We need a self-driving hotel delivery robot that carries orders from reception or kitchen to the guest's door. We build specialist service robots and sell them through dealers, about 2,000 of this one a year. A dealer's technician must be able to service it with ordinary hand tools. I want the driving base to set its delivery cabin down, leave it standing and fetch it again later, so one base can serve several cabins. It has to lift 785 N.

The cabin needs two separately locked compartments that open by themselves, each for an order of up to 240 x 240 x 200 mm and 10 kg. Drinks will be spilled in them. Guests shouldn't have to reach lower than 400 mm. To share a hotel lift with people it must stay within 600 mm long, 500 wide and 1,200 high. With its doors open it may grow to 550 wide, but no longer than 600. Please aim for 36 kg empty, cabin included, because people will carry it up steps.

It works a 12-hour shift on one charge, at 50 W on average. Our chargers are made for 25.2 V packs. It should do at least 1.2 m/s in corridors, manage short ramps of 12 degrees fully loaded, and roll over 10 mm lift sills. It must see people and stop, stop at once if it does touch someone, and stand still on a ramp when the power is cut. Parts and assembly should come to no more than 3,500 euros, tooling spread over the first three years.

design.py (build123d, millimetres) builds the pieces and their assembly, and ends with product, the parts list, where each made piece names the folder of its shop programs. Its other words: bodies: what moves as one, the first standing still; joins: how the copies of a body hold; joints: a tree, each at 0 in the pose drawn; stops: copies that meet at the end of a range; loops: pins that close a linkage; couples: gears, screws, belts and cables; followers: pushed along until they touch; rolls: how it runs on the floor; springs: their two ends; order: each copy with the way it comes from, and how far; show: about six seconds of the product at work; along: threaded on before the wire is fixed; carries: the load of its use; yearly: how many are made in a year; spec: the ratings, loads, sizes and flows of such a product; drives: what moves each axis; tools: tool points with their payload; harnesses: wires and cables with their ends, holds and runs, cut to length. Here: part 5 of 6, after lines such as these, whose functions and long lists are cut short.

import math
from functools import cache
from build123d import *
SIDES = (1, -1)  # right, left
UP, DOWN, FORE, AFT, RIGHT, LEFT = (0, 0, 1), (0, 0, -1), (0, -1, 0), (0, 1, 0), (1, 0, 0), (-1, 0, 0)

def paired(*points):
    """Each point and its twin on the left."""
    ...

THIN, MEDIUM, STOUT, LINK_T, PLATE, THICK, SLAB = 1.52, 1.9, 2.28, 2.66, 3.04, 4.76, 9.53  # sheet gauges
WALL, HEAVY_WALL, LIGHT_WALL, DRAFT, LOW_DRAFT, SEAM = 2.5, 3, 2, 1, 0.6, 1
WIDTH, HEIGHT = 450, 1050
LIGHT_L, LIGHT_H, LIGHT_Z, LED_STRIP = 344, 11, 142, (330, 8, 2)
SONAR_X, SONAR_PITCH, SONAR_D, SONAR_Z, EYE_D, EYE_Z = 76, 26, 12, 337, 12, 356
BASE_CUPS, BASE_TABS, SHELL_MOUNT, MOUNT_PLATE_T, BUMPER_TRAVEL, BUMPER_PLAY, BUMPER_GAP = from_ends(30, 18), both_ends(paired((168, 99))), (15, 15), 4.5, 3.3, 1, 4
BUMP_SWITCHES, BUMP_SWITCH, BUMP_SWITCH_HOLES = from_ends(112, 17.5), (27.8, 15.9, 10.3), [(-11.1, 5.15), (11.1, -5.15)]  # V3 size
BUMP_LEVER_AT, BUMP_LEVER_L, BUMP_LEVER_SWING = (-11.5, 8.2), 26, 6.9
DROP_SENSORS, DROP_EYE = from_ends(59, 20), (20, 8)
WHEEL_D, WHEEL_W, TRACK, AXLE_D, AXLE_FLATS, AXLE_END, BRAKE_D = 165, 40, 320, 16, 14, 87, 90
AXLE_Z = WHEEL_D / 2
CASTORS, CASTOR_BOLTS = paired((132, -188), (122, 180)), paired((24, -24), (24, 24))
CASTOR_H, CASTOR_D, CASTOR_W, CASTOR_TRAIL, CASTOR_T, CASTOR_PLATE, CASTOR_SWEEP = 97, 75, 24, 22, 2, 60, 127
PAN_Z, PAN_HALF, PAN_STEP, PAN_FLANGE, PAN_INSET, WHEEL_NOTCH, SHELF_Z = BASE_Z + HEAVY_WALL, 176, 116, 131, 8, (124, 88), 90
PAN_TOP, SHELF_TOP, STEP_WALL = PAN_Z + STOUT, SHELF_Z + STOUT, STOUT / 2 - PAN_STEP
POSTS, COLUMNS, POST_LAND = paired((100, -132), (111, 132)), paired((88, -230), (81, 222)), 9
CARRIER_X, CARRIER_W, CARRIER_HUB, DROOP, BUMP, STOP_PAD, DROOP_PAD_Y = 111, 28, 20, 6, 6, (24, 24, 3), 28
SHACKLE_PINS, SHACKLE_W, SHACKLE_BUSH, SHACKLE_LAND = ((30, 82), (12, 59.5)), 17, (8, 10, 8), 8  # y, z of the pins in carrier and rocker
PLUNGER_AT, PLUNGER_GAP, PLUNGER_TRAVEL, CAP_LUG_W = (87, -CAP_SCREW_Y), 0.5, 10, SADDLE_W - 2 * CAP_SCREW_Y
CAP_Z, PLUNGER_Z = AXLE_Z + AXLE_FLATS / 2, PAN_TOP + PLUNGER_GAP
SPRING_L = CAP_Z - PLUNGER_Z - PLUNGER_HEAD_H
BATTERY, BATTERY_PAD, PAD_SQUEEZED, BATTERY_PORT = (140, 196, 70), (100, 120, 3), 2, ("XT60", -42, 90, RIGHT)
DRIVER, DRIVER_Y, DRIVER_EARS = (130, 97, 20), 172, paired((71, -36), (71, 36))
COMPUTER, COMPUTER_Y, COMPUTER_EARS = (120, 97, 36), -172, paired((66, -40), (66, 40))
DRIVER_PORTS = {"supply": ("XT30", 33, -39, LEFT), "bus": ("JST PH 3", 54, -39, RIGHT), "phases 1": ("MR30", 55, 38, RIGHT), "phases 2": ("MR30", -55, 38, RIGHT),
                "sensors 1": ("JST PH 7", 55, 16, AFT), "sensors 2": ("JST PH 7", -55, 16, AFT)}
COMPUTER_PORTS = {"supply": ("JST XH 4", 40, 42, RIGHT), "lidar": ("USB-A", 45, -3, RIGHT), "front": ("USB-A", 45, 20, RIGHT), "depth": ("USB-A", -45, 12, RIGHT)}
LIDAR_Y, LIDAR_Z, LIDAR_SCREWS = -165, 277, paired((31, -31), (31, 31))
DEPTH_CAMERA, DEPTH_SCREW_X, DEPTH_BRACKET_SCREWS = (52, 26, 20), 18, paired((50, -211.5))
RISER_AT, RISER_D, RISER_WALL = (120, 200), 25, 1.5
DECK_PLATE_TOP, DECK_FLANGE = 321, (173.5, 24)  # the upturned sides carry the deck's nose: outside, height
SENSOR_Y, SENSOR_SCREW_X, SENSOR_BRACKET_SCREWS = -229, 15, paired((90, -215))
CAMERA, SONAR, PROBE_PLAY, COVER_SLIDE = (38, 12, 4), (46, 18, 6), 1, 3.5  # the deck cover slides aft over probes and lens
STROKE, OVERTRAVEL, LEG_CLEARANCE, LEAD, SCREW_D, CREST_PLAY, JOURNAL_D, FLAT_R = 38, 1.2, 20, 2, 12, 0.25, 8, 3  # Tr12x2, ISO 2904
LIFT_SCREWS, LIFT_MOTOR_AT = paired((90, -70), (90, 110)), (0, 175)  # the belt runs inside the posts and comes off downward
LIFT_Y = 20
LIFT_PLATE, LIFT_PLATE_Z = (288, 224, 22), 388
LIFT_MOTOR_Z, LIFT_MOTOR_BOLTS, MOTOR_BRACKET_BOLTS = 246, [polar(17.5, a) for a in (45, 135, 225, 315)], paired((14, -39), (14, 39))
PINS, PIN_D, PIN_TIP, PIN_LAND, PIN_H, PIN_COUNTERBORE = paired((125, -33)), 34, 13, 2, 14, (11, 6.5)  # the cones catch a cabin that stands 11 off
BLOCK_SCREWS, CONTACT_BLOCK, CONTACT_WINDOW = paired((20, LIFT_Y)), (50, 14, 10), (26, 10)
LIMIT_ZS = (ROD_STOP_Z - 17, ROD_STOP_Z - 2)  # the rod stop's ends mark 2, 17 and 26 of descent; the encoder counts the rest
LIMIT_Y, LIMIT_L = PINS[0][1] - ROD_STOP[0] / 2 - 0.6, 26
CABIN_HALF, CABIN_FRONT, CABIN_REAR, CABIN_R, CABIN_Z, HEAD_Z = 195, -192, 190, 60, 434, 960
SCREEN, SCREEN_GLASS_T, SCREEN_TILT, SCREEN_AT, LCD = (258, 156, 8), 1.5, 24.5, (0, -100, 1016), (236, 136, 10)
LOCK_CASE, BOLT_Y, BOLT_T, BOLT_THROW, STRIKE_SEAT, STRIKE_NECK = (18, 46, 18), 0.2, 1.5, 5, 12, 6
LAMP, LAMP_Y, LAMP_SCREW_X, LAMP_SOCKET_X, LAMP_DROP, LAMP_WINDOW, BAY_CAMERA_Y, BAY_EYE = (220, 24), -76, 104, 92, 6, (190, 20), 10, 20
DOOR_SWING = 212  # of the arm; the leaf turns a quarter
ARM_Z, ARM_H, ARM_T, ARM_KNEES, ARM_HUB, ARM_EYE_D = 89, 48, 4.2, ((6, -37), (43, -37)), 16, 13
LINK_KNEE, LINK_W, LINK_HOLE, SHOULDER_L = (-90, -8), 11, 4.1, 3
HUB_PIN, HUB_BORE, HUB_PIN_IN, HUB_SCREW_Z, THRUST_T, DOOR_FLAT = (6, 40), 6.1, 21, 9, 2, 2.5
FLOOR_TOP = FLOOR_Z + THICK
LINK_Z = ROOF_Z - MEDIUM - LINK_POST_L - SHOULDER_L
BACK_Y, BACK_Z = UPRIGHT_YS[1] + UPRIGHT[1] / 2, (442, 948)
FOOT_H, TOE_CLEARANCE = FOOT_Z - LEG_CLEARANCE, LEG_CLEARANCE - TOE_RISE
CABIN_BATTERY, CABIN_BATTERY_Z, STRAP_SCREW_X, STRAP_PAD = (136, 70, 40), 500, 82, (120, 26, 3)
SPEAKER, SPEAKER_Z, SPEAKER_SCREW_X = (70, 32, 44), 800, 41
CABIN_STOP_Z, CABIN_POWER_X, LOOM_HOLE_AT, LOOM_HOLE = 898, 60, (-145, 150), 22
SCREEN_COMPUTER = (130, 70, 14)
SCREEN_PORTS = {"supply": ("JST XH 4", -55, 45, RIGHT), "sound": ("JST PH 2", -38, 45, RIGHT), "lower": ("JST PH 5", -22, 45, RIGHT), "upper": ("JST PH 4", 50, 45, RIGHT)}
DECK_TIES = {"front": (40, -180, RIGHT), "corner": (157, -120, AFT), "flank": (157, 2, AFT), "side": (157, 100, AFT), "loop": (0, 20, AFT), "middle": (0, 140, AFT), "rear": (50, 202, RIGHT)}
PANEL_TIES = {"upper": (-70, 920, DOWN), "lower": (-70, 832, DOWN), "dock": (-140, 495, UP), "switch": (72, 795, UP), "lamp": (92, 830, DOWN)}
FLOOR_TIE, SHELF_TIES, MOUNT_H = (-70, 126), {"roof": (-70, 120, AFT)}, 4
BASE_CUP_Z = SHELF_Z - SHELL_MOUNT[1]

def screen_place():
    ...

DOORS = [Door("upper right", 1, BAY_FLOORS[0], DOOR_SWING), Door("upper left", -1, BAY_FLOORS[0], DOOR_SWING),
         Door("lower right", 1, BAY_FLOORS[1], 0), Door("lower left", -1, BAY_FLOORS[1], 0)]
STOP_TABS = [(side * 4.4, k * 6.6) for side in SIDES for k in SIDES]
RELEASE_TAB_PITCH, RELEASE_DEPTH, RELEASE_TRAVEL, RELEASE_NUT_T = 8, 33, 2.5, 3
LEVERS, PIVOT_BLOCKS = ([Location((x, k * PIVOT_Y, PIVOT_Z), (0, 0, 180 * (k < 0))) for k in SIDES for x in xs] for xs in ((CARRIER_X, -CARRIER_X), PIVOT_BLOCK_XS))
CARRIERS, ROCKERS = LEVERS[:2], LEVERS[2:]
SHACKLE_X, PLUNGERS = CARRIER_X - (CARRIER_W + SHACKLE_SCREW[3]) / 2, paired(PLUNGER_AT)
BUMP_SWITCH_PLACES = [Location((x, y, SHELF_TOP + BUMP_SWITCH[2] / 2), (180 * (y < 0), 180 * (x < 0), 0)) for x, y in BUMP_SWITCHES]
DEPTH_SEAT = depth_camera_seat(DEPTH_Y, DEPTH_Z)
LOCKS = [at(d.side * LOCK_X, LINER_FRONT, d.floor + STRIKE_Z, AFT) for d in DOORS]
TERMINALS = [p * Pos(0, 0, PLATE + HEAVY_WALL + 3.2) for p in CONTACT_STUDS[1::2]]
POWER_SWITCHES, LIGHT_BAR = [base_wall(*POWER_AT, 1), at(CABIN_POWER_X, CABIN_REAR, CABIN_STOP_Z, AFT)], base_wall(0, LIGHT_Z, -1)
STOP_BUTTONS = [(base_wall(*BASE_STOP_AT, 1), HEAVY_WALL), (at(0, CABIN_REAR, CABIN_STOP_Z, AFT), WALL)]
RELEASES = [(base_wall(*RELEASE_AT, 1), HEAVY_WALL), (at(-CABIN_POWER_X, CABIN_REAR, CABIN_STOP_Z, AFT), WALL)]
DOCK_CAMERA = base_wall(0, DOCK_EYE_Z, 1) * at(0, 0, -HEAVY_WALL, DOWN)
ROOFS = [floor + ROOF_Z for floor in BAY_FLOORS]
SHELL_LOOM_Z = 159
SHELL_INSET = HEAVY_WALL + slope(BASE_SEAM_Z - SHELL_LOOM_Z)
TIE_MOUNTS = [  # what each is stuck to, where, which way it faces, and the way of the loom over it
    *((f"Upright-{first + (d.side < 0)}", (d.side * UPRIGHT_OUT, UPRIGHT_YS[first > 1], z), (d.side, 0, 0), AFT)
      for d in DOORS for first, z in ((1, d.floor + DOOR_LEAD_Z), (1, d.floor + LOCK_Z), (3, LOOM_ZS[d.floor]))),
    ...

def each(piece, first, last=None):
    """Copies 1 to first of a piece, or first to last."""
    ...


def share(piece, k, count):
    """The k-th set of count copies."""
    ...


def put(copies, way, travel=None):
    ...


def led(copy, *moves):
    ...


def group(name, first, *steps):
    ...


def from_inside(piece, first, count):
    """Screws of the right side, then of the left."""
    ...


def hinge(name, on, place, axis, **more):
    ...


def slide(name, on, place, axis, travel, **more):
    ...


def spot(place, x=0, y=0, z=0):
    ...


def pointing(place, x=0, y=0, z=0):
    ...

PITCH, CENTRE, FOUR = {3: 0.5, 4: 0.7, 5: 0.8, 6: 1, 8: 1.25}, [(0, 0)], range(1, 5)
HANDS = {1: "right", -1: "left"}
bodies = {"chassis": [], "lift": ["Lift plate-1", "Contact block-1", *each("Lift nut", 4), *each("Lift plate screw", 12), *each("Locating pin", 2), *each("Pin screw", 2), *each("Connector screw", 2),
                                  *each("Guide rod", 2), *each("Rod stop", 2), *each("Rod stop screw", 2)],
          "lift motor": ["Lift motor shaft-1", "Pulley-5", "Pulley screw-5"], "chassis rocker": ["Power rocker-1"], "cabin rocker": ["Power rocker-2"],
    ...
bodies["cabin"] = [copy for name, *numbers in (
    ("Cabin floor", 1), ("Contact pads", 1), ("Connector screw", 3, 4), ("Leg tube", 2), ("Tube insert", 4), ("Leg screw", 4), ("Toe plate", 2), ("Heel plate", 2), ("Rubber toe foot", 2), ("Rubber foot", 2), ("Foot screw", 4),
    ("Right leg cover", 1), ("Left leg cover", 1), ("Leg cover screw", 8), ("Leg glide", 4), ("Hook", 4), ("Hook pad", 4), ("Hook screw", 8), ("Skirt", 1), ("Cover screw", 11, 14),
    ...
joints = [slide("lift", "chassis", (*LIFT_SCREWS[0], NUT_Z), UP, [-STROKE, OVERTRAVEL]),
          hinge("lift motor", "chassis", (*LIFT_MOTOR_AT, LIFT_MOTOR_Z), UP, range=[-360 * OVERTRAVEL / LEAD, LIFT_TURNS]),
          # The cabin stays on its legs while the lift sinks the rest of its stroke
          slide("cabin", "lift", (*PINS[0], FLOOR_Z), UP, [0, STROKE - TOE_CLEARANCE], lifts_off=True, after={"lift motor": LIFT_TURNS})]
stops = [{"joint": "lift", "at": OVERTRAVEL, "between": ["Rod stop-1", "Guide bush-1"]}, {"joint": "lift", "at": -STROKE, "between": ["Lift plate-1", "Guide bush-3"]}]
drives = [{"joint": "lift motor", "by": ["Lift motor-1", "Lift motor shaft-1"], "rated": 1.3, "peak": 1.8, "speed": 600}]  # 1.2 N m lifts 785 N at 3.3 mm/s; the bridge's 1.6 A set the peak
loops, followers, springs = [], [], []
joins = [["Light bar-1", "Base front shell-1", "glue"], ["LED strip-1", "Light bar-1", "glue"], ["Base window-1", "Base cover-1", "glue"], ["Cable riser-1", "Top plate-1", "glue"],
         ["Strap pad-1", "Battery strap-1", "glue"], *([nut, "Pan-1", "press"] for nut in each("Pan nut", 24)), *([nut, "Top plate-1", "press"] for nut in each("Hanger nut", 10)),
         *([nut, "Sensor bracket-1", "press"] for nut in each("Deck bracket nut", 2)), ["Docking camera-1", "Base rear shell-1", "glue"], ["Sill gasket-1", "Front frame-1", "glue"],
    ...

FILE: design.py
BUMPERS, LEVER_NAMES = ("front bumper", "rear bumper"), [f"{HANDS[side]} {name}" for name in ("suspension", "castor rocker") for side in SIDES]
for k, (bumper, way) in enumerate(zip(BUMPERS, (AFT, FORE)), 1):
    bodies[bumper] += share("Shell mount plate", k, 2) + share("Base screw", k, 2)
    joints.append(slide(bumper, "chassis", (0, BASE_CUPS[2 * k - 1][1], BASE_CUP_Z), way, [-BUMPER_PLAY, BUMPER_TRAVEL], holds_by=[f"Shell mount-{2 * k}", f"Shell mount plate-{2 * k}"]))
    stops += [{"joint": bumper, "at": travel, "between": [bodies[bumper][0], copy]} for travel, copy in ((-BUMPER_PLAY, f"Shell guide screw-{2 * k}"), (BUMPER_TRAVEL, "Pan-1"))]
for k, (name, on, switch, (stop, _), (release, _)) in enumerate(zip(("chassis", "cabin"), ("rear bumper", "cabin"), POWER_SWITCHES, STOP_BUTTONS, RELEASES), 1):
    joints += [hinge(f"{name} rocker", on, spot(switch), LEFT, range=[0, 20], holds_by=[f"Power switch-{k}", f"Power rocker-{k}"]),
               slide(f"{name} stop", on, spot(stop), pointing(stop, z=-1), [0, 4], holds_by=[f"Emergency stop body-{k}", f"Emergency stop button-{k}"]),
               slide(f"{name} release", on, spot(release), pointing(release, z=-1), [0, RELEASE_TRAVEL], holds_by=[f"Brake release switch-{k}", f"Brake release button-{k}"])]
for k, side in enumerate(SIDES, 1):
    (front, rear), wheel, link = LEVER_NAMES[k - 1::2], f"{HANDS[side]} wheel", f"{HANDS[side]} shackle"
    tail, nose = ((side * SHACKLE_X, y, z) for y, z in SHACKLE_PINS)
    bodies |= {front: [f"Wheel carrier-{k}", f"Front castor arm-{k}", f"Shackle screw-{2 * k - 1}", f"Axle cap-{k}", f"Hub motor stator-{k}", *share("Cap screw", k, 2)],
               rear: [f"Castor rocker-{k}", f"Rear castor arm-{k}", f"Shackle screw-{2 * k}"], link: [f"Shackle-{k}", *share("Shackle bush", k, 2)], wheel: [f"Hub motor rotor-{k}", f"Tyre-{k}"]}
    joints += [hinge(front, "chassis", spot(CARRIERS[k - 1]), RIGHT, range=[-DROOP, BUMP]), hinge(wheel, front, (side * TRACK / 2, 0, AXLE_Z), RIGHT),
               hinge(link, front, tail, RIGHT), hinge(rear, "chassis", spot(ROCKERS[k - 1]), RIGHT)]
    loops.append({"between": [link, rear], "at": nose, "axis": RIGHT})
    stops += [{"joint": front, "at": -DROOP, "between": [f"Castor rocker-{k}", f"Stop pad-{2 * k - 1}"]}, {"joint": front, "at": BUMP, "between": [f"Wheel carrier-{k}", f"Stop pad-{2 * k}"]}]
    strut, (x, y) = f"{HANDS[side]} plunger", PLUNGERS[k - 1]
    bodies[front].append(f"Suspension spring-{k}")
    bodies[strut] = [f"Plunger nut-{k}", f"Spring plunger-{k}"]
    joints.append(slide(strut, front, (x, y, CAP_Z), UP, [0, PLUNGER_TRAVEL]))
    stops += [{"joint": strut, "at": travel, "between": [copy, f"Axle cap-{k}"]} for travel, copy in zip((0, PLUNGER_TRAVEL), bodies[strut])]
    followers.append({"joint": strut, "between": [f"Spring plunger-{k}", "Pan-1"], "toward": -1})
    springs.append({"copy": f"Suspension spring-{k}", "from": [strut, (x, y, CAP_Z - SPRING_L)], "to": [front, (x, y, CAP_Z)]})
    drives.append({"joint": wheel, "by": [f"Hub motor stator-{k}", f"Hub motor rotor-{k}"], "rated": 5.5, "peak": 12, "speed": 972, "brake": True})
    joins += [*([bush, f"Shackle-{k}", "press"] for bush in share("Shackle bush", k, 2)), *([post, f"Shelf-{k}", "press"] for post in share("Roof standoff", k, 4)),
              [f"Toe plate-{k}", f"Leg tube-{k}", "weld"], [f"Heel plate-{k}", f"Leg tube-{k}", "weld"],  # TIG
              [f"Mat-{k}", f"Liner-{k}", "rests"], *([copy, f"Liner-{k}", "glue"] for copy in (f"Liner pad-{k}", f"Lamp diffuser-{k}", f"Camera pane-{k}", *share("Reflex sensor", k, 2))),
              *([plug, f"Liner-{k}", "snap"] for plug in share("Roof plug", k, 4))]
for k, (x, y), beam, screw, switch in zip(FOUR, CASTORS, LEVER_NAMES, LIFT_SCREWS, BUMP_SWITCH_PLACES):
    bodies[beam] += [f"Castor plate-{k}", *share("Castor screw", k, 4), *share("Castor arm screw", k, 2), *share("Carrier bush", k, 2)]
    bodies |= {f"castor swivel {k}": [f"Castor fork-{k}"], f"castor wheel {k}": [f"Castor wheel-{k}"], f"bumper switch {k}": [f"Bumper switch lever-{k}"],
               f"lift screw {k}": [f"{name}-{k}" for name in ("Lift screw", "Bearing inner ring", "Bearing clip", "Pulley", "Pulley screw")] + [f"Bearing inner ring-{k + 4}"]}
    joints += [hinge(f"castor swivel {k}", beam, (x, y, CASTOR_H), UP), hinge(f"castor wheel {k}", f"castor swivel {k}", (x, y + CASTOR_TRAIL, CASTOR_D / 2), RIGHT),
               hinge(f"lift screw {k}", "chassis", (*screw, LIDAR_Z), UP),
               hinge(f"bumper switch {k}", "chassis", spot(switch, *BUMP_LEVER_AT), pointing(switch, z=-1), range=[0, BUMP_LEVER_SWING], holds_by=[f"Bumper switch-{k}", f"Bumper switch lever-{k}"])]
    followers.append({"joint": f"bumper switch {k}", "between": [f"Bumper switch lever-{k}", bodies[BUMPERS[k > 2]][0]], "toward": -1})
    joins += [*([f"Bearing {part} ring-{n}", f"{seat}-{k}", "press"] for n in (k, k + 4) for part, seat in (("inner", "Lift screw"), ("outer", "Bearing block"))),
              *([bush, bodies[beam][0], "press"] for bush in share("Carrier bush", k, 2)), [f"Drop sensor-{k}", "Pan-1", "glue"],
              [f"Guide bush-{k}", f"Guide sleeve-{2 - k % 2}", "press"], [f"Stop pad-{k}", "Pan-1", "glue"], [f"Hook pad-{k}", f"Hook-{k}", "glue"], [f"Head insert-{k}", "Head shell-1", "press"],
              [f"Leg glide-{k}", f"Leg tube-{(k + 1) // 2}", "snap"], [f"Tube insert-{k}", f"Leg tube-{2 - k % 2}", "solder"]]  # brazed by torch
drive_steps, door_steps = [], []
for k, door in enumerate(DOORS, 1):
    bay, axis, out, hand = (k + 1) // 2, (0, 0, door.side), (door.side, 0, 0), HANDS[door.side].capitalize()
    arm, panel, skin = f"Door arm-{k}", f"{hand} door panel-{bay}", f"{door.name.capitalize()} door skin-1"
    crank, leaf, follower, bolt = (f"{door.name} {part}" for part in ("door", "leaf", "link", "bolt"))
    bodies["cabin"].append(f"Link screw-{2 * k - 1}")
    bodies |= {crank: [arm, f"Door motor shaft-{k}", f"Pivot pin-{k}", f"Thrust washer-{k}", f"Hub screw-{k}", f"Drive sleeve-{k}", f"Tolerance ring-{k}", *share("Eye bush", k, 2)],
               follower: [f"Door link-{k}"], bolt: [f"Lock bolt-{k}"],
               leaf: [panel, skin, f"Eye pin-{k}", f"Panel insert-{k}", f"Link screw-{2 * k}", f"Strike insert-{k}", f"Lock strike-{k}", *share("Door screw", k, 4)]}
    joints += [hinge(crank, "cabin", spot(door.pivot, z=ARM_Z), axis, range=[-door.swing, DOOR_SWING - door.swing], after={bolt: BOLT_THROW}),
               slide(bolt, "cabin", spot(LOCKS[k - 1], 0, 8, BOLT_Y + BOLT_T / 2), DOWN, [0, BOLT_THROW]),
               hinge(leaf, crank, spot(door.eye, z=ARM_Z + ARM_H / 2), axis), hinge(follower, "cabin", spot(door.link), axis)]
    loops.append({"between": [follower, leaf], "at": spot(door.link_eye, z=LINK_Z + SHOULDER_L / 2), "axis": axis})
    drives += [{"joint": crank, "by": [f"Door motor-{k}", f"Door motor shaft-{k}"], "rated": 1, "peak": 1.2, "speed": 60},  # the bridge's 0.3 A set the peak, below the clutch's slip
               {"joint": bolt, "by": [f"Door lock-{k}", f"Lock bolt-{k}"], "rated": 2, "peak": 4, "speed": 100}]
    joins += [*([part, f"Door bracket-{k}", "press"] for part in (f"Pivot bush-{k}", *share("Bracket nut", k, 2), *share("Jamb nut", k, 2))), [f"Eye pin-{k}", panel, "press"],
              [f"Panel insert-{k}", panel, "press"], [f"Strike insert-{k}", skin, "press"], [f"Door lock-{k}", "Front frame-1", "glue"], [f"Link stud-{k}", f"Shelf-{bay}", "press"],
              *([part, arm, "press"] for part in (f"Tolerance ring-{k}", *share("Eye bush", k, 2))), [f"Drive sleeve-{k}", f"Tolerance ring-{k}", "press"]]
    drive_steps += [group(f"{crank} drive", f"Door bracket-{k}", put(share("Bracket nut", k, 2), out), put(share("Jamb nut", k, 2), AFT), put(f"Pivot bush-{k}", DOWN, 10),
                          put([f"Door motor-{k}", f"Door motor shaft-{k}"], DOWN, 60), put(share("Door motor screw", k, 4), UP, 10)),
                    put(f"@{crank} drive", out, 60), put(share("Bracket screw", k, 2), (-door.side, 0, 0)), put(share("Tie mount", k, 3), out)]
    face, back = pointing(door.leaf, y=-1), pointing(door.leaf, y=1)
    door_steps += [group(f"{crank} arm", arm, put(f"Eye bush-{2 * k - 1}", UP), put([f"Eye bush-{2 * k}", f"Tolerance ring-{k}"], DOWN), put(f"Drive sleeve-{k}", DOWN)),
                   led(f"Thrust washer-{k}", (0, 0, 14), (40 * door.side, 0, 0)),
                   led(f"@{crank} arm", (0, 0, 11), (0 if door.swing else -60 * door.side, -130, 0)), led(f"Pivot pin-{k}", (0, 0, HUB_PIN[1] + 4), (40 * door.side, 0, 0)),
                   led(f"Hub screw-{k}", pointing(door.arm, y=9), (40 * door.side, 0, 0) if door.swing else (0, -80, 0)),
                   group(f"{leaf} panel", panel, put(f"Panel insert-{k}", UP), put(f"Door link-{k}", UP), put(f"Link screw-{2 * k}", UP)),
                   put(f"@{leaf} panel", FORE, 130), led(f"Eye pin-{k}", (0, 0, 62), (0, 350, 0)), put(f"Link screw-{2 * k - 1}", DOWN),
                   group(f"{leaf} skin", skin, put(f"Strike insert-{k}", back), put(f"Lock strike-{k}", back)),
                   put(f"@{leaf} skin", face, 60) | ({} if door.swing else {"aside": {f"Lock bolt-{k}": (0, 0, -BOLT_THROW)}}), put(share("Door screw", k, 4), back, 14)]

# Order of assembly
OUT_OF_BASE, INTO_BASE = (pointing(POWER_SWITCHES[0], z=k) for k in SIDES)
chassis_steps = [
    {"put": ["Pan-1"]}, put(each("Pan nut", 12) + each("Stop pad", 4)[::2], UP), put(each("Pan nut", 13, 24), DOWN), put(each("Stop pad", 4)[1::2], AFT),
    group("tray", "Battery tray-1", put(each("Board standoff", 6), DOWN), put(["Battery pad-1", *each("Battery end pad", 2)], DOWN, 90), put("Chassis board-1", UP), put(each("Board screw", 6), UP)),
    put("@tray", UP, 80), put(each("Tray screw", 4), UP, 120),
    *(group(f"fork {k}", bodies[beam][0], put(f"Carrier bush-{2 * k - 1}", pointing(place, x=1)), put(f"Carrier bush-{2 * k}", pointing(place, x=-1)), put(f"Carrier pin-{k}", RIGHT, 60),
            put(f"Pivot block-{2 * k - 1}", (side, 0, 0)), put(f"Pivot block-{2 * k}", (-side, 0, 0)), put(share("Carrier pin screw", k, 2), pointing(place, y=1)))
      for k, beam, place, side in zip(FOUR, LEVER_NAMES, LEVERS, 2 * SIDES)),
    *(step for k, side in enumerate(SIDES, 1) for step in (
        group(f"shackle {k}", f"Shackle-{k}", put(share("Shackle bush", k, 2), (-side, 0, 0))),
        group(f"cap {k}", f"Spring plunger-{k}", put(f"Suspension spring-{k}", UP, 80), put(f"Axle cap-{k}", UP), put(f"Plunger nut-{k}", UP)),
        group(f"wheel unit {k}", f"@fork {k}", put(f"@fork {k + 2}", DOWN), put(f"@shackle {k}", (-side, 0, 0)), put(share("Shackle screw", k, 2), (-side, 0, 0)),
              put([f"Hub motor stator-{k}", f"Hub motor rotor-{k}", f"Tyre-{k}"], UP, 120), put(f"@cap {k}", UP, 100), put(share("Cap screw", k, 2), UP, 100)),
        put(f"@wheel unit {k}", UP, 120), put(share("Pivot block screw", k, 4), FORE), put(share("Pivot block screw", k + 2, 4), AFT))),  # each pin has lined its two blocks up before they are screwed down
    *(step for k, beam in zip(FOUR, LEVER_NAMES) for step in (
        group(f"castor {k}", bodies[beam][1], put([f"Castor {part}-{k}" for part in ("plate", "fork", "wheel")], DOWN), put(share("Castor screw", k, 4), DOWN, 100)),
        put(f"@castor {k}", UP, 120), put(share("Castor arm screw", k, 2), UP))),
    put(each("Bumper switch", 4) + each("Bumper switch lever", 4) + each("Drop sensor", 4), UP), put(each("Bumper switch screw", 8), UP), put(each("Shell mount", 4) + each("Shell mount plate", 4), DOWN),
    put(each("Post", 4) + each("Column", 4), UP), put(each("Pan screw", 8), DOWN), put(each("Shell buffer", 2), FORE), put(each("Shell buffer", 3, 4), AFT),
    put(["Wheel driver-1", "Navigation computer-1"], UP, 250), put(each("Unit screw", 8) + each("Tie mount", 13, 16), UP, 220),
    put("Chassis battery-1", DOWN, 80), put("Battery hatch-1", DOWN), put(each("Hatch screw", 4), DOWN),
    *(group(f"spindle {k}", f"Lift screw-{k}", *(put([f"Bearing inner ring-{n}", f"Bearing outer ring-{n}"], DOWN, 50) for n in (k + 4, k)), put(f"Bearing clip-{k}", RIGHT)) for k in FOUR),
    *(group(f"jack {k}", f"Bearing block-{k}", put(f"@spindle {k}", UP, 60), put(f"Bore circlip-{k}", UP, 90)) for k in FOUR),
    *(group(f"rod {k}", f"Guide rod-{k}", put(f"Rod stop-{k}", DOWN), put(f"Rod stop screw-{k}", DOWN, 40)) for k in (1, 2)),
    group("lift drive", "Motor bracket-1", put(["Lift motor-1", "Lift motor shaft-1"], DOWN), put(each("Lift motor screw", 4), UP), put("Pulley-5", UP), put("Pulley screw-5", AFT, 10)),
    group("depth camera", "Camera bracket-1", put("Depth camera-1", pointing(DEPTH_SEAT, z=1)), put(each("Depth camera screw", 2), pointing(DEPTH_SEAT, z=-1))),
    group("scanner", "Lidar plate-1", put(each("Lidar spacer", 4), UP), put("Lidar-1", UP), put(each("Lidar screw", 4), DOWN)),
    group("lift frame", "Top plate-1", put(each("Cover nut", 4), DOWN), put(each("Hanger nut", 10) + each("Deck post", 4) + each("Guide sleeve", 2) + ["Cable riser-1"], UP),
          put(each("Deck post screw", 4) + each("Sleeve circlip", 2), DOWN), put(each("Guide bush", 2), DOWN),
          *(put(f"@jack {k}", UP, 80) for k in FOUR), put(each("Block screw", 12), DOWN),
          put(each("Pulley", 4), DOWN), put(each("Pulley screw", 4), AFT), put("@lift drive", DOWN), {"put": ["Lift belt-1"], "in_place": "wound"},  # endless: laid over the pulleys as the bracket goes up
          put("@depth camera", DOWN), put("@scanner", DOWN, 60), put("Switch bracket-1", DOWN), put(each("Hanger screw", 10), DOWN),
          put(each("Lift proximity sensor", 2), FORE), put(each("Sensor nut", 2), FORE), put(each("Sensor nut", 3, 4), AFT), put("@rod 1", DOWN, 130), put("@rod 2", DOWN, 130)),
    put("@lift frame", UP, 180), put(each("Top plate screw", 8), UP),
    group("base cover", "Base cover-1", put("Base window-1", AFT)), put("@base cover", UP, 200), put(each("Cover screw", 4), UP),
    group("deck sensors", "Sensor bracket-1", put(each("Deck bracket nut", 2), UP), put(each("Ultrasonic sensor", 2) + ["Front camera-1"], FORE), put(each("Sensor screw", 6), AFT)),
    group("deck", "Deck plate-1", put(each("Cover nut", 5, 10), DOWN), put("@deck sensors", UP), put(each("Deck bracket screw", 2), DOWN)),
    put("@deck", UP, 80), put(each("Deck post screw", 5, 8), UP), put(each("Guide bush", 3, 4), UP, 60),
    led("Deck cover-1", (0, -COVER_SLIDE, 0), (0, 0, 80)), put(each("Cover screw", 5, 10), UP, 60),
    group("lift plate", "Lift plate-1", put("Contact block-1", DOWN), put(each("Connector screw", 2), UP)),
    # The nuts are run to one height on a gauge; the rods' screws are tightened last, with the lift down, so that the sleeves place them
    put(each("Lift nut", 4), UP), put("@lift plate", UP), put(each("Lift plate screw", 12) + each("Locating pin", 2), UP), put(each("Pin screw", 2), UP),
    group("base front", "Base front shell-1", put("Light bar-1", AFT), put("LED strip-1", AFT), put("Tie mount-17", RIGHT)), put("@base front", FORE, 280),
    *(group(f"contact {k}", f"Charging contact-{k}", put(share("Contact stud", k, 2), OUT_OF_BASE)) for k in (1, 2)),
    group("base rear", "Base rear shell-1", put("@contact 1", OUT_OF_BASE), put("@contact 2", OUT_OF_BASE), put([*each("Contact nut", 4), "Docking camera-1"], INTO_BASE),
          put(each("Terminal nut", 2), INTO_BASE),  # the lead's ring lies between the two nuts
          put(["Power switch-1", "Power rocker-1"], OUT_OF_BASE), put(["Emergency stop body-1", "Emergency stop button-1"], OUT_OF_BASE),
          put(["Brake release switch-1", "Brake release button-1"], OUT_OF_BASE, 40), put(["Emergency stop nut-1", "Brake release nut-1"], INTO_BASE, 40), put("Emergency stop contacts-1", INTO_BASE),
          put("Tie mount-18", RIGHT, 20), put(each("Tie mount", 19, 21), INTO_BASE)),
    put("@base rear", AFT, 280), put(each("Base screw", 4) + each("Shell guide screw", 4), DOWN, 80)]
cabin_groups = [
    *(group(f"{HANDS[side]} leg", f"Leg tube-{k}", put([f"Tube insert-{k}", f"Tube insert-{k + 2}"], UP), put([f"Toe plate-{k}", f"Heel plate-{k}"], DOWN),
            put([f"Rubber toe foot-{k}", f"Rubber foot-{k}"], DOWN), put([f"Foot screw-{k}", f"Foot screw-{k + 2}"], DOWN), put(share("Leg glide", k, 2), (-side, 0, 0)),
            put(f"{HANDS[side].capitalize()} leg cover-1", (side, 0, 0)), put(share("Leg cover screw", k, 4), (-side, 0, 0))) for k, side in enumerate(SIDES, 1)),
    *(group(f"hook {k}", f"Hook-{k}", put(f"Hook pad-{k}", UP)) for k in FOUR),
    *(group(f"shelf {k}", f"Shelf-{k}", put(share("Roof standoff", k, 4) + share("Link stud", k, 2), UP), put([*share("Link post", k, 2), f"Lamp board-{k}", f"Load camera-{k}"], DOWN),
            put(share("Roof screw", k, 4), DOWN)) for k in (1, 2)),
    *(group(f"liner {k}", f"Liner-{k}", put([f"Lamp diffuser-{k}", f"Camera pane-{k}"], UP), put(f"Liner pad-{k}", DOWN), put(f"Reflex sensor-{2 * k - 1}", RIGHT), put(f"Reflex sensor-{2 * k}", LEFT),
            led(f"Mat-{k}", (0, 0, 20), (0, -320, 0)), put(share("Liner screw", k, 2), FORE, 340)) for k in (1, 2)),
    group("front frame", "Front frame-1", *(put([f"Door lock-{k}", f"Lock bolt-{k}"], AFT) for k in FOUR), put("Sill gasket-1", AFT)),
    group("head", "Head shell-1", put(each("Head insert", 4), DOWN), put("Touchscreen-1", pointing(screen_place(), z=1), 90)),
    group("strap", "Battery strap-1", put("Strap pad-1", FORE, 60)),
    group("back panel", "Back panel-1", put(each("Back panel nut", 9) + each("Board standoff", 7, 12), FORE), put(["Cabin battery-1", "Speaker-1", "Cabin board-1"], AFT), put("@strap", AFT, 60),
          put(each("Strap screw", 2) + each("Speaker screw", 2) + each("Board screw", 7, 12), AFT, 60)),
    group("rear shell", "Rear shell-1", put(["Power switch-2", "Power rocker-2"], AFT),
          put(["Emergency stop body-2", "Emergency stop button-2"], AFT), put(["Brake release switch-2", "Brake release button-2"], AFT, 40),
          put(["Emergency stop nut-2", "Brake release nut-2", "Tie mount-22"], FORE, 40), put("Emergency stop contacts-2", FORE)),
    *(step for step in drive_steps + door_steps if "group" in step)]
cabin = group(
    "cabin", "Cabin floor-1", put("Contact pads-1", UP), put(each("Connector screw", 3, 4), DOWN),
    *(put(f"@hook {k}", DOWN) for k in FOUR), put(each("Hook screw", 8), DOWN), put("@right leg", DOWN), put("@left leg", DOWN), put(each("Leg screw", 4), UP),
    put("Skirt-1", UP, 100), put(each("Cover screw", 11, 14), UP, 60),
    put(each("Upright", 4), UP, 60), put(each("Upright screw", 4), DOWN),
    put("@shelf 2", UP, 300), *from_inside("Shelf screw", 5, 2), put("@shelf 1", UP), *from_inside("Shelf screw", 1, 2), *(step for step in drive_steps if "put" in step),
    put("@front frame", FORE, 80), put(each("Jamb screw", 8), FORE), *(step for step in door_steps if "put" in step),
    led("@liner 2", (0, 100, 0), (0, 60, 1), (0, 320, 0)), put("@liner 1", AFT, 480),
    put("@back panel", AFT, 160), put(each("Back panel screw", 6), AFT), put(each("Liner nut", 4), AFT),  # a key holds each screw through the opened doors
    *(led(f"{HANDS[side].capitalize()} side shell-1", (0, 7, 0), (8 * side, 0, 0), (0, 480, 0)) for side in SIDES), put(each("Side screw", 6), AFT),
    put("@head", UP), put(each("Head screw", 4), DOWN, 60), put(each("Roof plug", 8), DOWN), put("@rear shell", AFT, 160), put(each("Rear shell screw", 5), AFT, 80))
# With its lift down the chassis backs in under the standing cabin, and lifts it
docking = led("@cabin", (0, 0, -TOE_CLEARANCE), (0, 540, 0)) | {"aside": dict.fromkeys(bodies["lift"], (0, 0, -STROKE))}

# ---------------------------------------------------------------- wiring

def numbered(**sockets):
    return {name.replace("_", " "): (f"J{k}", kind, nets.split()) for k, (name, (kind, nets)) in enumerate(sockets.items(), 1)}


DOCK = ("Micro-Fit", "DOCK+ GND CANH CANL CAB_IN CAB_OUT SEAT PUSH")  # SEAT is the short pole, and the cabin grounds it

CHASSIS_SOCKETS = numbered(
    battery=("XT60", "GND BAT+"), charger=("XT30 in", "GND CHG+"), switch=("VH", "SW_IN +24V"), stop=("XH", "STOP_IN STOP_MID STOP_MID STOP_OUT"), wheels=("XT30 out", "GND VMOT"),
    wheel_bus=("PH", "CANH CANL GND"), lift=("XH", "LIFT_M1 LIFT_M2 +5V GND LIFT_A LIFT_B"), computer=("XH", "+12V GND CANH CANL"), light=("PH", "+12V LIGHT_K"),
    dock=DOCK, sonars=("PH", "+5V GND RS485_A RS485_B +5V GND RS485_A RS485_B"), limits=("PH", "+12V GND LIFT_LOW +12V GND LIFT_HIGH"),
    docking=("PH", "+5V GND RS485_A RS485_B"), **{f"brake_{k}": ("XH", "BRAKE+ BRAKE_K") for k in (1, 2)}, release=("XH", "PUSH_IN PUSH"),
    **{f"guard_{k}": ("PH", f"+12V GND DROP{k} BUMP{k} GND") for k in FOUR})
CABIN_SOCKETS = numbered(
    battery=("XT30 in", "GND BAT+"), dock=(DOCK[0], DOCK[1].replace("SEAT", "GND")), switch=("VH", "SW_IN +24V"), stop=("XH", "STOP_IN VDOOR CAB_IN CAB_OUT"), screen=("XH", "+12V GND TX RX"),
    **{f"lamp_{k}": ("PH", f"+12V LAMP{k}_K") for k in (1, 2)}, **{f"reflex_{k}": ("PH", f"+5V GND REFLEX{k}") for k in FOUR},
    **{f"door_{k}": ("PH", f"DOOR{k}_M1 DOOR{k}_M2 +5V GND DOOR{k}_A DOOR{k}_B +12V LOCK{(k + 1) // 2}_K SHUT{k} GND") for k in FOUR}, release=("XH", "PUSH_IN PUSH"))
LAMP_SOCKETS = numbered(supply=("GH", "+12V GND"))
BOARDS = {"Chassis": CHASSIS_SOCKETS, "Cabin": CABIN_SOCKETS, "Lamp": LAMP_SOCKETS}
SIGNAL_COLOURS = ("white", "brown", "yellow", "green", "blue", "grey", "violet", "orange", "pink")
CORD_D = {(2, 0.14): 3.5, (3, 0.14): 3.5, (4, 0.14): 3.9, (6, 0.14): 4.5, (4, 0.34): 5.2, (6, 0.34): 6}


def socket(board, name, copy=1):
    late = {"after": "Back panel screw-1"} if board == "Cabin" else {}
    return {"board": f"{board} board-{copy}", "ref": BOARDS[board][name][0], "keyed": "a flag label names its socket", **late}


def end(on, by, place, out, **more):
    return {"on": on, "by": by, "at": place, "out": out, **more}


def tie(copy, place, along, **more):
    return {"tie": copy, "at": place, "along": along, **more}


def mount(k, bundle):
    _, place, face, along = TIE_MOUNTS[k - 1]
    return tie(f"Tie mount-{k}", tuple(Vector(place) + Vector(face) * (MOUNT_H + bundle / 2)), along)


def tape(copy, place, along):
    return {"by": "tape", "on": copy, "at": place, "along": along}


def wires(board, name, size, amps, **targets):
    """A socket's pins in turn, to the first pins of the ends named; amps flow in the first two."""
    pins = [f"{target}.{k + 1}" for target, count in targets.items() for k in range(count)]
    return [[net, f"{name.split()[0]}.{k + 1}", pin, f"{size} {'black' if net == 'GND' else 'red' if '+' in net or net == 'VMOT' else SIGNAL_COLOURS[k]}", amps if k < 2 else 0.02]
            for k, (net, pin) in enumerate(zip(BOARDS[board][name][2], pins))]


def cord(cores, size=0.14):
    """Wires between the same two ends, as one thin cable."""
    start, finish = (pin.split(".")[0] for pin in cores[0][1:3])
    return {"kind": f"{len(cores)}x{size} flexible cable", "d": CORD_D[len(cores), size], "from": start, "to": finish,
            "cores": [[net, a.split(".")[1], b.split(".")[1], wire.split()[1], load] for net, a, b, wire, load in cores]}


def cords(board, name, amps, size=0.14, **targets):
    """A socket's pins in one cable for each end."""
    cores = wires(board, name, size, amps, **targets)
    return [cord([core for core in cores if core[2].startswith(target)], size) for target in targets]


def parted(*lines):
    """The wires before and behind a plug pair, whose pins they take in turn."""
    return ([[net, start, f"plug.{k}", *rest] for k, (net, start, _, *rest) in enumerate(lines, 1)],
            [[net, f"plug.{k}", finish, *rest] for k, (net, _, finish, *rest) in enumerate(lines, 1)])


def plug_pair(by, place, onward, body, inner, outer):
    """Where a cover's harness parts from the frame's."""
    return [{"by": by, "at": place, "out": tuple(Vector(onward) * k), "body": body, "mates": f"{other}.plug"} for k, other in ((-1, outer), (1, inner))]


def usb(start, finish):
    return {"kind": "USB cable", "d": 3, "from": start, "to": finish, "amps": 0.4}


def cable(kind, d, start, finish, nets, amps):
    return {"kind": kind, "d": d, "from": start, "to": finish, "cores": [[net, net, str(k + 1), SIGNAL_COLOURS[k], amps] for k, net in enumerate(nets.split())]}


def covered(cover, *via):
    return {"via": via, "cover": cover}


def harness(name, after, ends, runs, wires=(), cables=(), **holds):
    return {"name": name, "after": after, "ends": ends, "holds": holds, "runs": runs, "wires": wires, "cables": cables}


def panel_tie(name):
    x, z, along = PANEL_TIES[name]
    return tie("Back panel-1", (x, BACK_Y + THIN + 3.5, z), along, after="Back panel screw-1")


def rocker_tabs(k):
    return end(f"Power switch-{k}", "spade 4.8", spot(POWER_SWITCHES[k - 1], z=-15), FORE, row=UP, pitch=7)


def stop_tabs(k):
    """Tabs 1 and 2 are one break contact, 3 and 4 the other."""
    place = STOP_BUTTONS[k - 1][0] * Pos(0, 0, -34)
    return end(f"Emergency stop contacts-{k}", "solder", spot(place), FORE, pins={str(n): spot(place, x, y) for n, (x, y) in enumerate(STOP_TABS, 1)})


def release_tabs(k):
    return end(f"Brake release switch-{k}", "solder", spot(RELEASES[k - 1][0], z=-RELEASE_DEPTH), FORE, row=RIGHT, pitch=RELEASE_TAB_PITCH)


def screen_port(name):
    by, x, y, row = SCREEN_PORTS[name]
    return end("Touchscreen-1", by, spot(screen_place(), x, y, -LCD[2] - SCREEN_COMPUTER[2]), pointing(screen_place(), z=-1), row=row)


def driver_port(name):
    by, x, y, row = DRIVER_PORTS[name]
    return end("Wheel driver-1", by, (x, DRIVER_Y + y, SHELF_TOP + DRIVER[2]), UP, row=row)


def computer_port(name):
    by, x, y, row = COMPUTER_PORTS[name]
    return end("Navigation computer-1", by, (x, COMPUTER_Y + y, SHELF_TOP + COMPUTER[2]), UP, row=row)


# Rails. Chassis: VBAT 25.2 V from its pack, 15 A fuse; VMOT is VBAT behind the stop relay, precharged, and the wheel driver is set to draw 12 A at most;
#   +24V is VBAT behind a 5 A fuse and the rocker; LOOP 0.9 A is +24V behind a 3 A fuse and both stop buttons; +12V 3 A from a step-down converter;
#   +5V 0.2 A and +3V3 0.1 A from linear regulators; CHG+ 29.4 V 5 A from the charging contacts, through an ideal diode; each pack's own board watches its thermistor.
#   BARE is +24V behind the chassis' stop button while no cabin is seated; PUSH 3 A is either pack, ahead of its rocker, while its release button is held.
#   Cabin: +24V from its own pack, 4 A fuse and rocker, topped up through DOCK+ (3 A, on only while the cabin is seated); VDOOR 2 A behind its stop button; +12V, +5V and +3V3 as in the chassis.
# Hub motors with their Hall sensors and encoders: wheel driver (Right and Left wheel), fed by Wheel supply, commanded over Wheel bus. Their brakes: LOOP, switched by the controller, or PUSH alone.
# Lift motor and encoder: DRV8871 on the chassis board (Lift motor), 1.6 A from VMOT, BARE or PUSH. Proximity sensors: Lift sensor lead. Sonars, front camera and the cabin's contacts: Deck loom.
# Lidar, depth and front camera: USB ports of the navigation computer. Docking camera: the sonars' RS485 bus. Load cameras and speaker: the touchscreen.
# Bumper switches and drop sensors: inputs of the chassis' controller (Guard leads), which halts the wheels and then allows only the way back.
# Door motors and encoders: four DRV8871 on the cabin board; locks and their switches: one transistor a compartment, on +12V (door looms).
# The CAN bus is terminated in the navigation computer and the wheel driver; the cabin hangs on it as a stub.
# The stop loop is a chain of break contacts: both of the chassis' button, then over the dock through one of the cabin's. It feeds the relay's coil and the brakes,
#   so any break cuts wheels and lift and applies the brakes. The dock is bridged only when the cabin has left its seat pole and the lift is down. The cabin button's other contact cuts VDOOR.
DECK_WIRE_Z = DECK_PLATE_TOP + 3.9
# Each cover that carries electrics is wired on the bench, and plugged to the frame's loom at the end of a loop that lets it stand 200 off.
BASE_WIRES = parted(*wires("Chassis", "charger", "AWG18 silicone", 5, minus=1, plus=1), *wires("Chassis", "switch", "AWG18 silicone", 3, rocker=2), *wires("Chassis", "stop", "AWG22 silicone", 1.6, button=4),
                    *wires("Chassis", "release", "AWG22 silicone", 2.4, push=2), *wires("Chassis", "docking", 0.14, 0.06, camera=4))
CABIN_WIRES = parted(*wires("Cabin", "switch", "AWG20 silicone", 3, rocker=2), *wires("Cabin", "stop", "AWG22 silicone", 1, button=4), *wires("Cabin", "release", "AWG22 silicone", 2.4, push=2))
LIGHT_WIRES = parted(*wires("Chassis", "light", "AWG24 silicone", 0.25, strip=2))
BASE_PLUGS = plug_pair("Mini-Fit 2x7", (-124, 178, 168), AFT, "chassis", "Rear base loom", "Rear bumper loom")
CABIN_PLUGS = plug_pair("Micro-Fit 2x4", (PANEL_TIES["switch"][0], 140, 838), UP, "cabin", "Cabin switch loom", "Rear shell loom")
LIGHT_PLUGS = plug_pair("JST SM 2", (-110, -174, 165), FORE, "chassis", "Light bar lead", "Front bumper lead")
harnesses = [
    # Long enough to be plugged with the pack below its hatch
    harness("Battery lead", "Chassis battery-1", {"battery": socket("Chassis", "battery"),
                                                  "pack": end("Chassis battery-1", BATTERY_PORT[0], (*BATTERY_PORT[1:3], PAN_Z + BATTERY[2]), UP, row=BATTERY_PORT[3])},
            [["battery", 190, (-42, 62, 195), (-42, 80, 222), (-42, 98, 195), "pack"]], wires("Chassis", "battery", "AWG14 silicone", 10, pack=2)),
    harness("Wheel supply", "Unit screw-1", {"wheels": socket("Chassis", "wheels"), "driver": driver_port("supply")},
            [["wheels", 115, (33, 100, 168), "driver"]], wires("Chassis", "wheels", "AWG16 silicone", 8, driver=2)),
    harness("Wheel bus", "Unit screw-1", {"wheel": socket("Chassis", "wheel bus"), "driver": driver_port("bus")},
            [covered("twisted", "wheel", 115, (54, 95, 152), "driver")], wires("Chassis", "wheel bus", "AWG26", 0.05, driver=3)),
    harness("Computer lead", "Unit screw-1", {"computer": socket("Chassis", "computer"), "unit": computer_port("supply")},
            [covered("twisted", "computer", 105, (28, -100, 162), "unit")], wires("Chassis", "computer", "AWG22", 1.3, unit=4)),
    *(harness(f"{HANDS[side].capitalize()} wheel", "Unit screw-1",
              {"hub": end(f"Hub motor stator-{k}", "lead", (side * (AXLE_END + 5), 0, AXLE_Z + AXLE_D / 2), UP),
               "phases": driver_port(f"phases {k}"), "sensors": driver_port(f"sensors {k}"), "brake": socket("Chassis", f"brake {k}")},
              [["hub", 320, (side * 92, 8, 155), (side * 90, 65, 205), (side * 88, 150, 226), (side * 88, 201, 210), "post"], ["post", 80, "phases"], ["post", 95, "sensors"],
               ["post", 240 if side > 0 else 270, (side * 88, 195, 140), (side * 82, 140, 135), (side * 72, 80, 155), "brake"]],
              cables=[cable("3x0.75 flexible cable", 4.8, "hub", "phases", f"U{k} V{k} W{k}", 5), cable("2x0.25 flexible cable", 3, "hub", "brake", "BRAKE+ BRAKE_K", 0.4),
                      cable("7x0.14 screened flexible cable", 4.2, "hub", "sensors", f"ENC5V{k} ENC0V{k} HALL_U{k} HALL_V{k} HALL_W{k} ENC_A{k} ENC_B{k}", 0.05)],
              post=tie(f"Column-{k + 2}", (side * COLUMNS[2][0], COLUMNS[2][1] - 11, 190), DOWN)) for k, side in enumerate(SIDES, 1)),
    harness("Lift sensor lead", "Top plate screw-1",
            {"limits": socket("Chassis", "limits"),
             **{name: end(f"Lift proximity sensor-{k}", "lead", (PINS[0][0], LIMIT_Y - LIMIT_L, z), FORE) for k, (name, z) in enumerate(zip(("low", "high"), LIMIT_ZS), 1)}},
            [["low", 75, "post"], ["high", 85, "post"], ["post", 160, (85, -95, 165), (60, -50, 165), "limits"]], cables=cords("Chassis", "limits", 0.03, low=3, high=3),
            post=tie("Post-1", (POSTS[0][0], POSTS[0][1] + 9.6, 205), DOWN)),
    harness("Lift motor", "Top plate screw-1", {"lift": socket("Chassis", "lift"), "motor": end("Lift motor-1", "lead", (0, LIFT_MOTOR_AT[1] - 17, LIFT_MOTOR_Z - 123), FORE)},
            [["lift", 187, (44, 40, 160), (14, 82, 160), (0, 130, 128), "motor"]], cables=cords("Chassis", "lift", 1.3, 0.34, motor=6)),
    harness("Lidar lead", "Top plate screw-1", {"lidar": end("Lidar-1", "lead", (0, LIDAR_Y, LIDAR_Z), DOWN), "port": computer_port("lidar")},
            [["lidar", 160, "port"]], cables=[usb("lidar", "port")]),
    harness("Depth camera lead", "Top plate screw-1", {"camera": end("Depth camera-1", "USB-C", spot(DEPTH_SEAT, -DEPTH_CAMERA[0] / 2, 0, 8), LEFT, row=pointing(DEPTH_SEAT, y=1)),
                                                       "port": computer_port("depth")},
            [["camera", 160, (-70, -210, 224), (-55, -168, 185), "port"]], cables=[usb("camera", "port")]),
    harness("Deck loom", "Deck post screw-5",
            {**{name: socket("Chassis", name) for name in ("dock", "sonars")}, "port": computer_port("front"),
             **{HANDS[side]: end(f"Ultrasonic sensor-{k}", "JST GH 4", (side * SONAR_X, SENSOR_Y, SONAR_Z), AFT, row=RIGHT) for k, side in enumerate(SIDES, 1)},
             "camera": end("Front camera-1", "JST GH 5", (0, SENSOR_Y, EYE_Z), AFT, row=RIGHT),
             "block": end("Contact block-1", "Micro-Fit 2x4", (0, LIFT_Y - CONTACT_BLOCK[1] / 2, LIFT_PLATE_Z - CONTACT_BLOCK[2] / 2), FORE, row=RIGHT)},
            [["left", 145, (-50, -188, 330), "front"], ["camera", 85, "front"], ["front", 170, (130, -178, 326), "corner"], ["right", 150, (110, -192, 334), "corner"],
             covered("ties", "corner", 124, "flank", 100, "side", 135, (156, 150, 345), (130, 193, 350), "riser"),
             ["block", 120, (0, -30, 354), "loop"], covered("spiral", "loop", 122, "middle", 95, "rear", 102, (99, 202, 348), "riser"),
             covered("braid", "riser", 160, (*RISER_AT, 275), (122, 166, 243), "post"),
             covered("braid", "post", 190, (116, 100, 172), (84, 50, 210), "fan"), ["fan", 85, "dock"], ["fan", 115, (52, -45, 175), "sonars"], ["fan", 205, (55, -125, 205), "port"]],
            wires("Chassis", "dock", "AWG22 silicone", 1.5, block=8), [*cords("Chassis", "sonars", 0.05, right=4, left=4), usb("camera", "port")],
            riser={"at": (*RISER_AT, DECK_PLATE_TOP), "along": DOWN}, fan={"at": (58, 5, 205), "along": (-0.3, -0.7, -0.6)},
            post=tie("Post-3", (POSTS[2][0] + 11.2, POSTS[2][1], 208), DOWN),
            **{name: tie("Deck plate-1", (x, y, DECK_WIRE_Z), along) for name, (x, y, along) in DECK_TIES.items()}),
    *(harness(f"Guard lead {k}", "Unit screw-1",
              {"guard": socket("Chassis", f"guard {k}"), "drop": end(f"Drop sensor-{k}", "lead", (*DROP_SENSORS[k - 1], SHELF_TOP + 4), UP),
               "switch": end(f"Bumper switch-{k}", "lead", spot(place, -BUMP_SWITCH[0] / 2), pointing(place, x=-1))},
              [["drop", 80, "tie"], ["switch", 90 if k < 3 else 130, bend, "tie"], ["tie", *way, "guard"]], cables=cords("Chassis", f"guard {k}", 0.02, drop=3, switch=2), tie=mount(12 + k, 5.9))
      for k, place, bend, way in zip(FOUR, BUMP_SWITCH_PLACES, paired((72, -228, 103), (50, 234, 116)),
                                     ([160, (80, -130, 110), (62, -90, 148)], [160, (-80, -130, 110), (-52, -94, 148)],
                                      [225, (20, 135, 122), (22, 90, 140), (18, 10, 158)], [260, (-26, 110, 135), (-28, 20, 142), (-40, -32, 156)]))),
    harness("Light bar lead", "Unit screw-1", {"light": socket("Chassis", "light"), "plug": LIGHT_PLUGS[0]},
            [["light", 160, (-58, -82, 185), (-92, -116, 208), "post", 48, "plug"]], LIGHT_WIRES[0], post=tie("Post-2", (POSTS[1][0] - 7.8, POSTS[1][1], 190), DOWN)),
    harness("Front bumper lead", "Tie mount-17", {"plug": LIGHT_PLUGS[1], "strip": end("LED strip-1", "solder", spot(LIGHT_BAR, -160, 0, -HEAVY_WALL - 3), AFT, row=RIGHT, pitch=3)},
            [covered("sleeve", "plug", 185, (-135, -205, 180), (-200, -140, 188), "wall", 92, (-214, -145, 136), "corner", 90, "strip")], LIGHT_WIRES[1],
            wall=mount(17, 3.3), corner=tape("Base front shell-1", (SHELL_INSET + 2 - WIDTH / 2, -195, LIGHT_Z), FORE)),
    harness("Rear base loom", "Unit screw-1", {**{name: socket("Chassis", name) for name in ("charger", "switch", "stop", "release", "docking")}, "plug": BASE_PLUGS[0]},
            [["charger", 55, "fan"], ["switch", 95, "fan"], ["stop", 62, "fan"], ["release", 85, "fan"], ["docking", 95, "fan"], covered("braid", "fan", 135, (-118, 105, 222), "post", 56, "plug")],
            BASE_WIRES[0][:-4], [cord(BASE_WIRES[0][-4:])], fan={"at": (-92, 52, 164), "along": (-0.7, 0.5, 0.5)}, post=tie("Post-4", (POSTS[3][0] - 11.2, POSTS[3][1], 202), DOWN)),
    harness("Rear bumper loom", "Tie mount-19",
            {"plug": BASE_PLUGS[1], "rocker": rocker_tabs(1), "button": stop_tabs(1), "push": release_tabs(1), "camera": end("Docking camera-1", "JST GH 4", spot(DOCK_CAMERA, 8, 0, 4), FORE, row=RIGHT),
             **{name: end(f"Contact stud-{2 * k}", "ring M4", spot(place), LEFT, row=FORE) for k, (name, place) in enumerate(zip(("plus", "minus"), TERMINALS), 1)}},
            [covered("braid", "plug", 225, (-130, 218, 195), (-143, 190, 226), (-158, 152, 205), (-172, 152, 170), "side"), ["side", 70, "button"], covered("braid", "side", 96, (-162, 224, SHELL_LOOM_Z), "left"),
             ["left", 62, "plus"], ["left", 74, "minus"], covered("sleeve", "left", 87, "middle", 147, "right"), ["middle", 120, (-10, 220, 162), (4, 212, 168), "camera"],
             ["right", 85, (124, 232, 160), (110, 206, 152), "push"], ["right", 80, (136, 236, 160), (134, 214, 152), "rocker"]],
            BASE_WIRES[1][:-4], [cord(BASE_WIRES[1][-4:])], side=mount(18, 9.8), left=mount(19, 8.8), middle=mount(20, 7.7), right=mount(21, 5.8)),
    harness("Dock lead", "Skirt-1", {"dock": socket("Cabin", "dock"), "pads": end("Contact pads-1", "lead", (0, LIFT_Y + CONTACT_BLOCK[1] / 2, FLOOR_TOP + CONTACT_BLOCK[2] / 2), AFT)},
            [covered("braid", "pads", 150, (-12, 100, 400), "floor", 170, (-135, 145, 410), (*LOOM_HOLE_AT, CABIN_Z), "panel", 165, (-85, 176, 580), "dock")],
            wires("Cabin", "dock", "AWG22", 1.5, pads=8), floor=tie("Cabin floor-1", (*FLOOR_TIE, FLOOR_TOP + 3.5), LEFT),
            panel=panel_tie("dock")),
    harness("Cabin battery lead", "Back panel screw-1", {"battery": socket("Cabin", "battery"), "pack": end("Cabin battery-1", "lead", (34, 164, CABIN_BATTERY_Z + CABIN_BATTERY[1] / 2), UP)},
            [["battery", 85, (12, 177, 580), "pack"]], wires("Cabin", "battery", "AWG18 silicone", 3, pack=2)),
    harness("Screen loom", "Shelf screw-3",
            {"screen": socket("Cabin", "screen"), "supply": screen_port("supply"), "sound": screen_port("sound"), "port": screen_port("lower"),
             "speaker": end("Speaker-1", "JST PH 2", (-SPEAKER[0] / 2, 150, SPEAKER_Z - 6), LEFT, row=AFT, after="Back panel screw-1"),
             "camera": end("Load camera-2", "JST GH 5", (0, BAY_CAMERA_Y + 12, ROOFS[1] - LAMP_DROP - 3.7), AFT, row=RIGHT)},
            [*(covered("sleeve", name, 215, (x, 20, 984), "roof") for name, x in (("supply", -85), ("sound", -55), ("port", -25))),  # the head is plugged while it is held well clear
             covered("spiral", "roof", 85, (-70, 150, 962), "upper", 90, "lower"), ["lower", 60, "speaker"],
             ["lower", 170, (-62, 148, 770), (-15, 172, 732), "screen"], ["lower", 165, (-92, 156, 730), "shelf", 150, (-50, 72, 698), "camera"]],
            [*wires("Cabin", "screen", "AWG22", 0.7, supply=4), ["SPK+", "sound.1", "speaker.1", "AWG24 red", 0.8], ["SPK-", "sound.2", "speaker.2", "AWG24 black", 0.8]], [usb("camera", "port")],
            upper=panel_tie("upper"), lower=panel_tie("lower"), shelf=tape("Shelf-2", (-98, 120, ROOFS[1] - THIN - 1.6), AFT),
            **{name: tie("Shelf-1", (x, y, ROOFS[0] + 3.7), along) for name, (x, y, along) in SHELF_TIES.items()}),
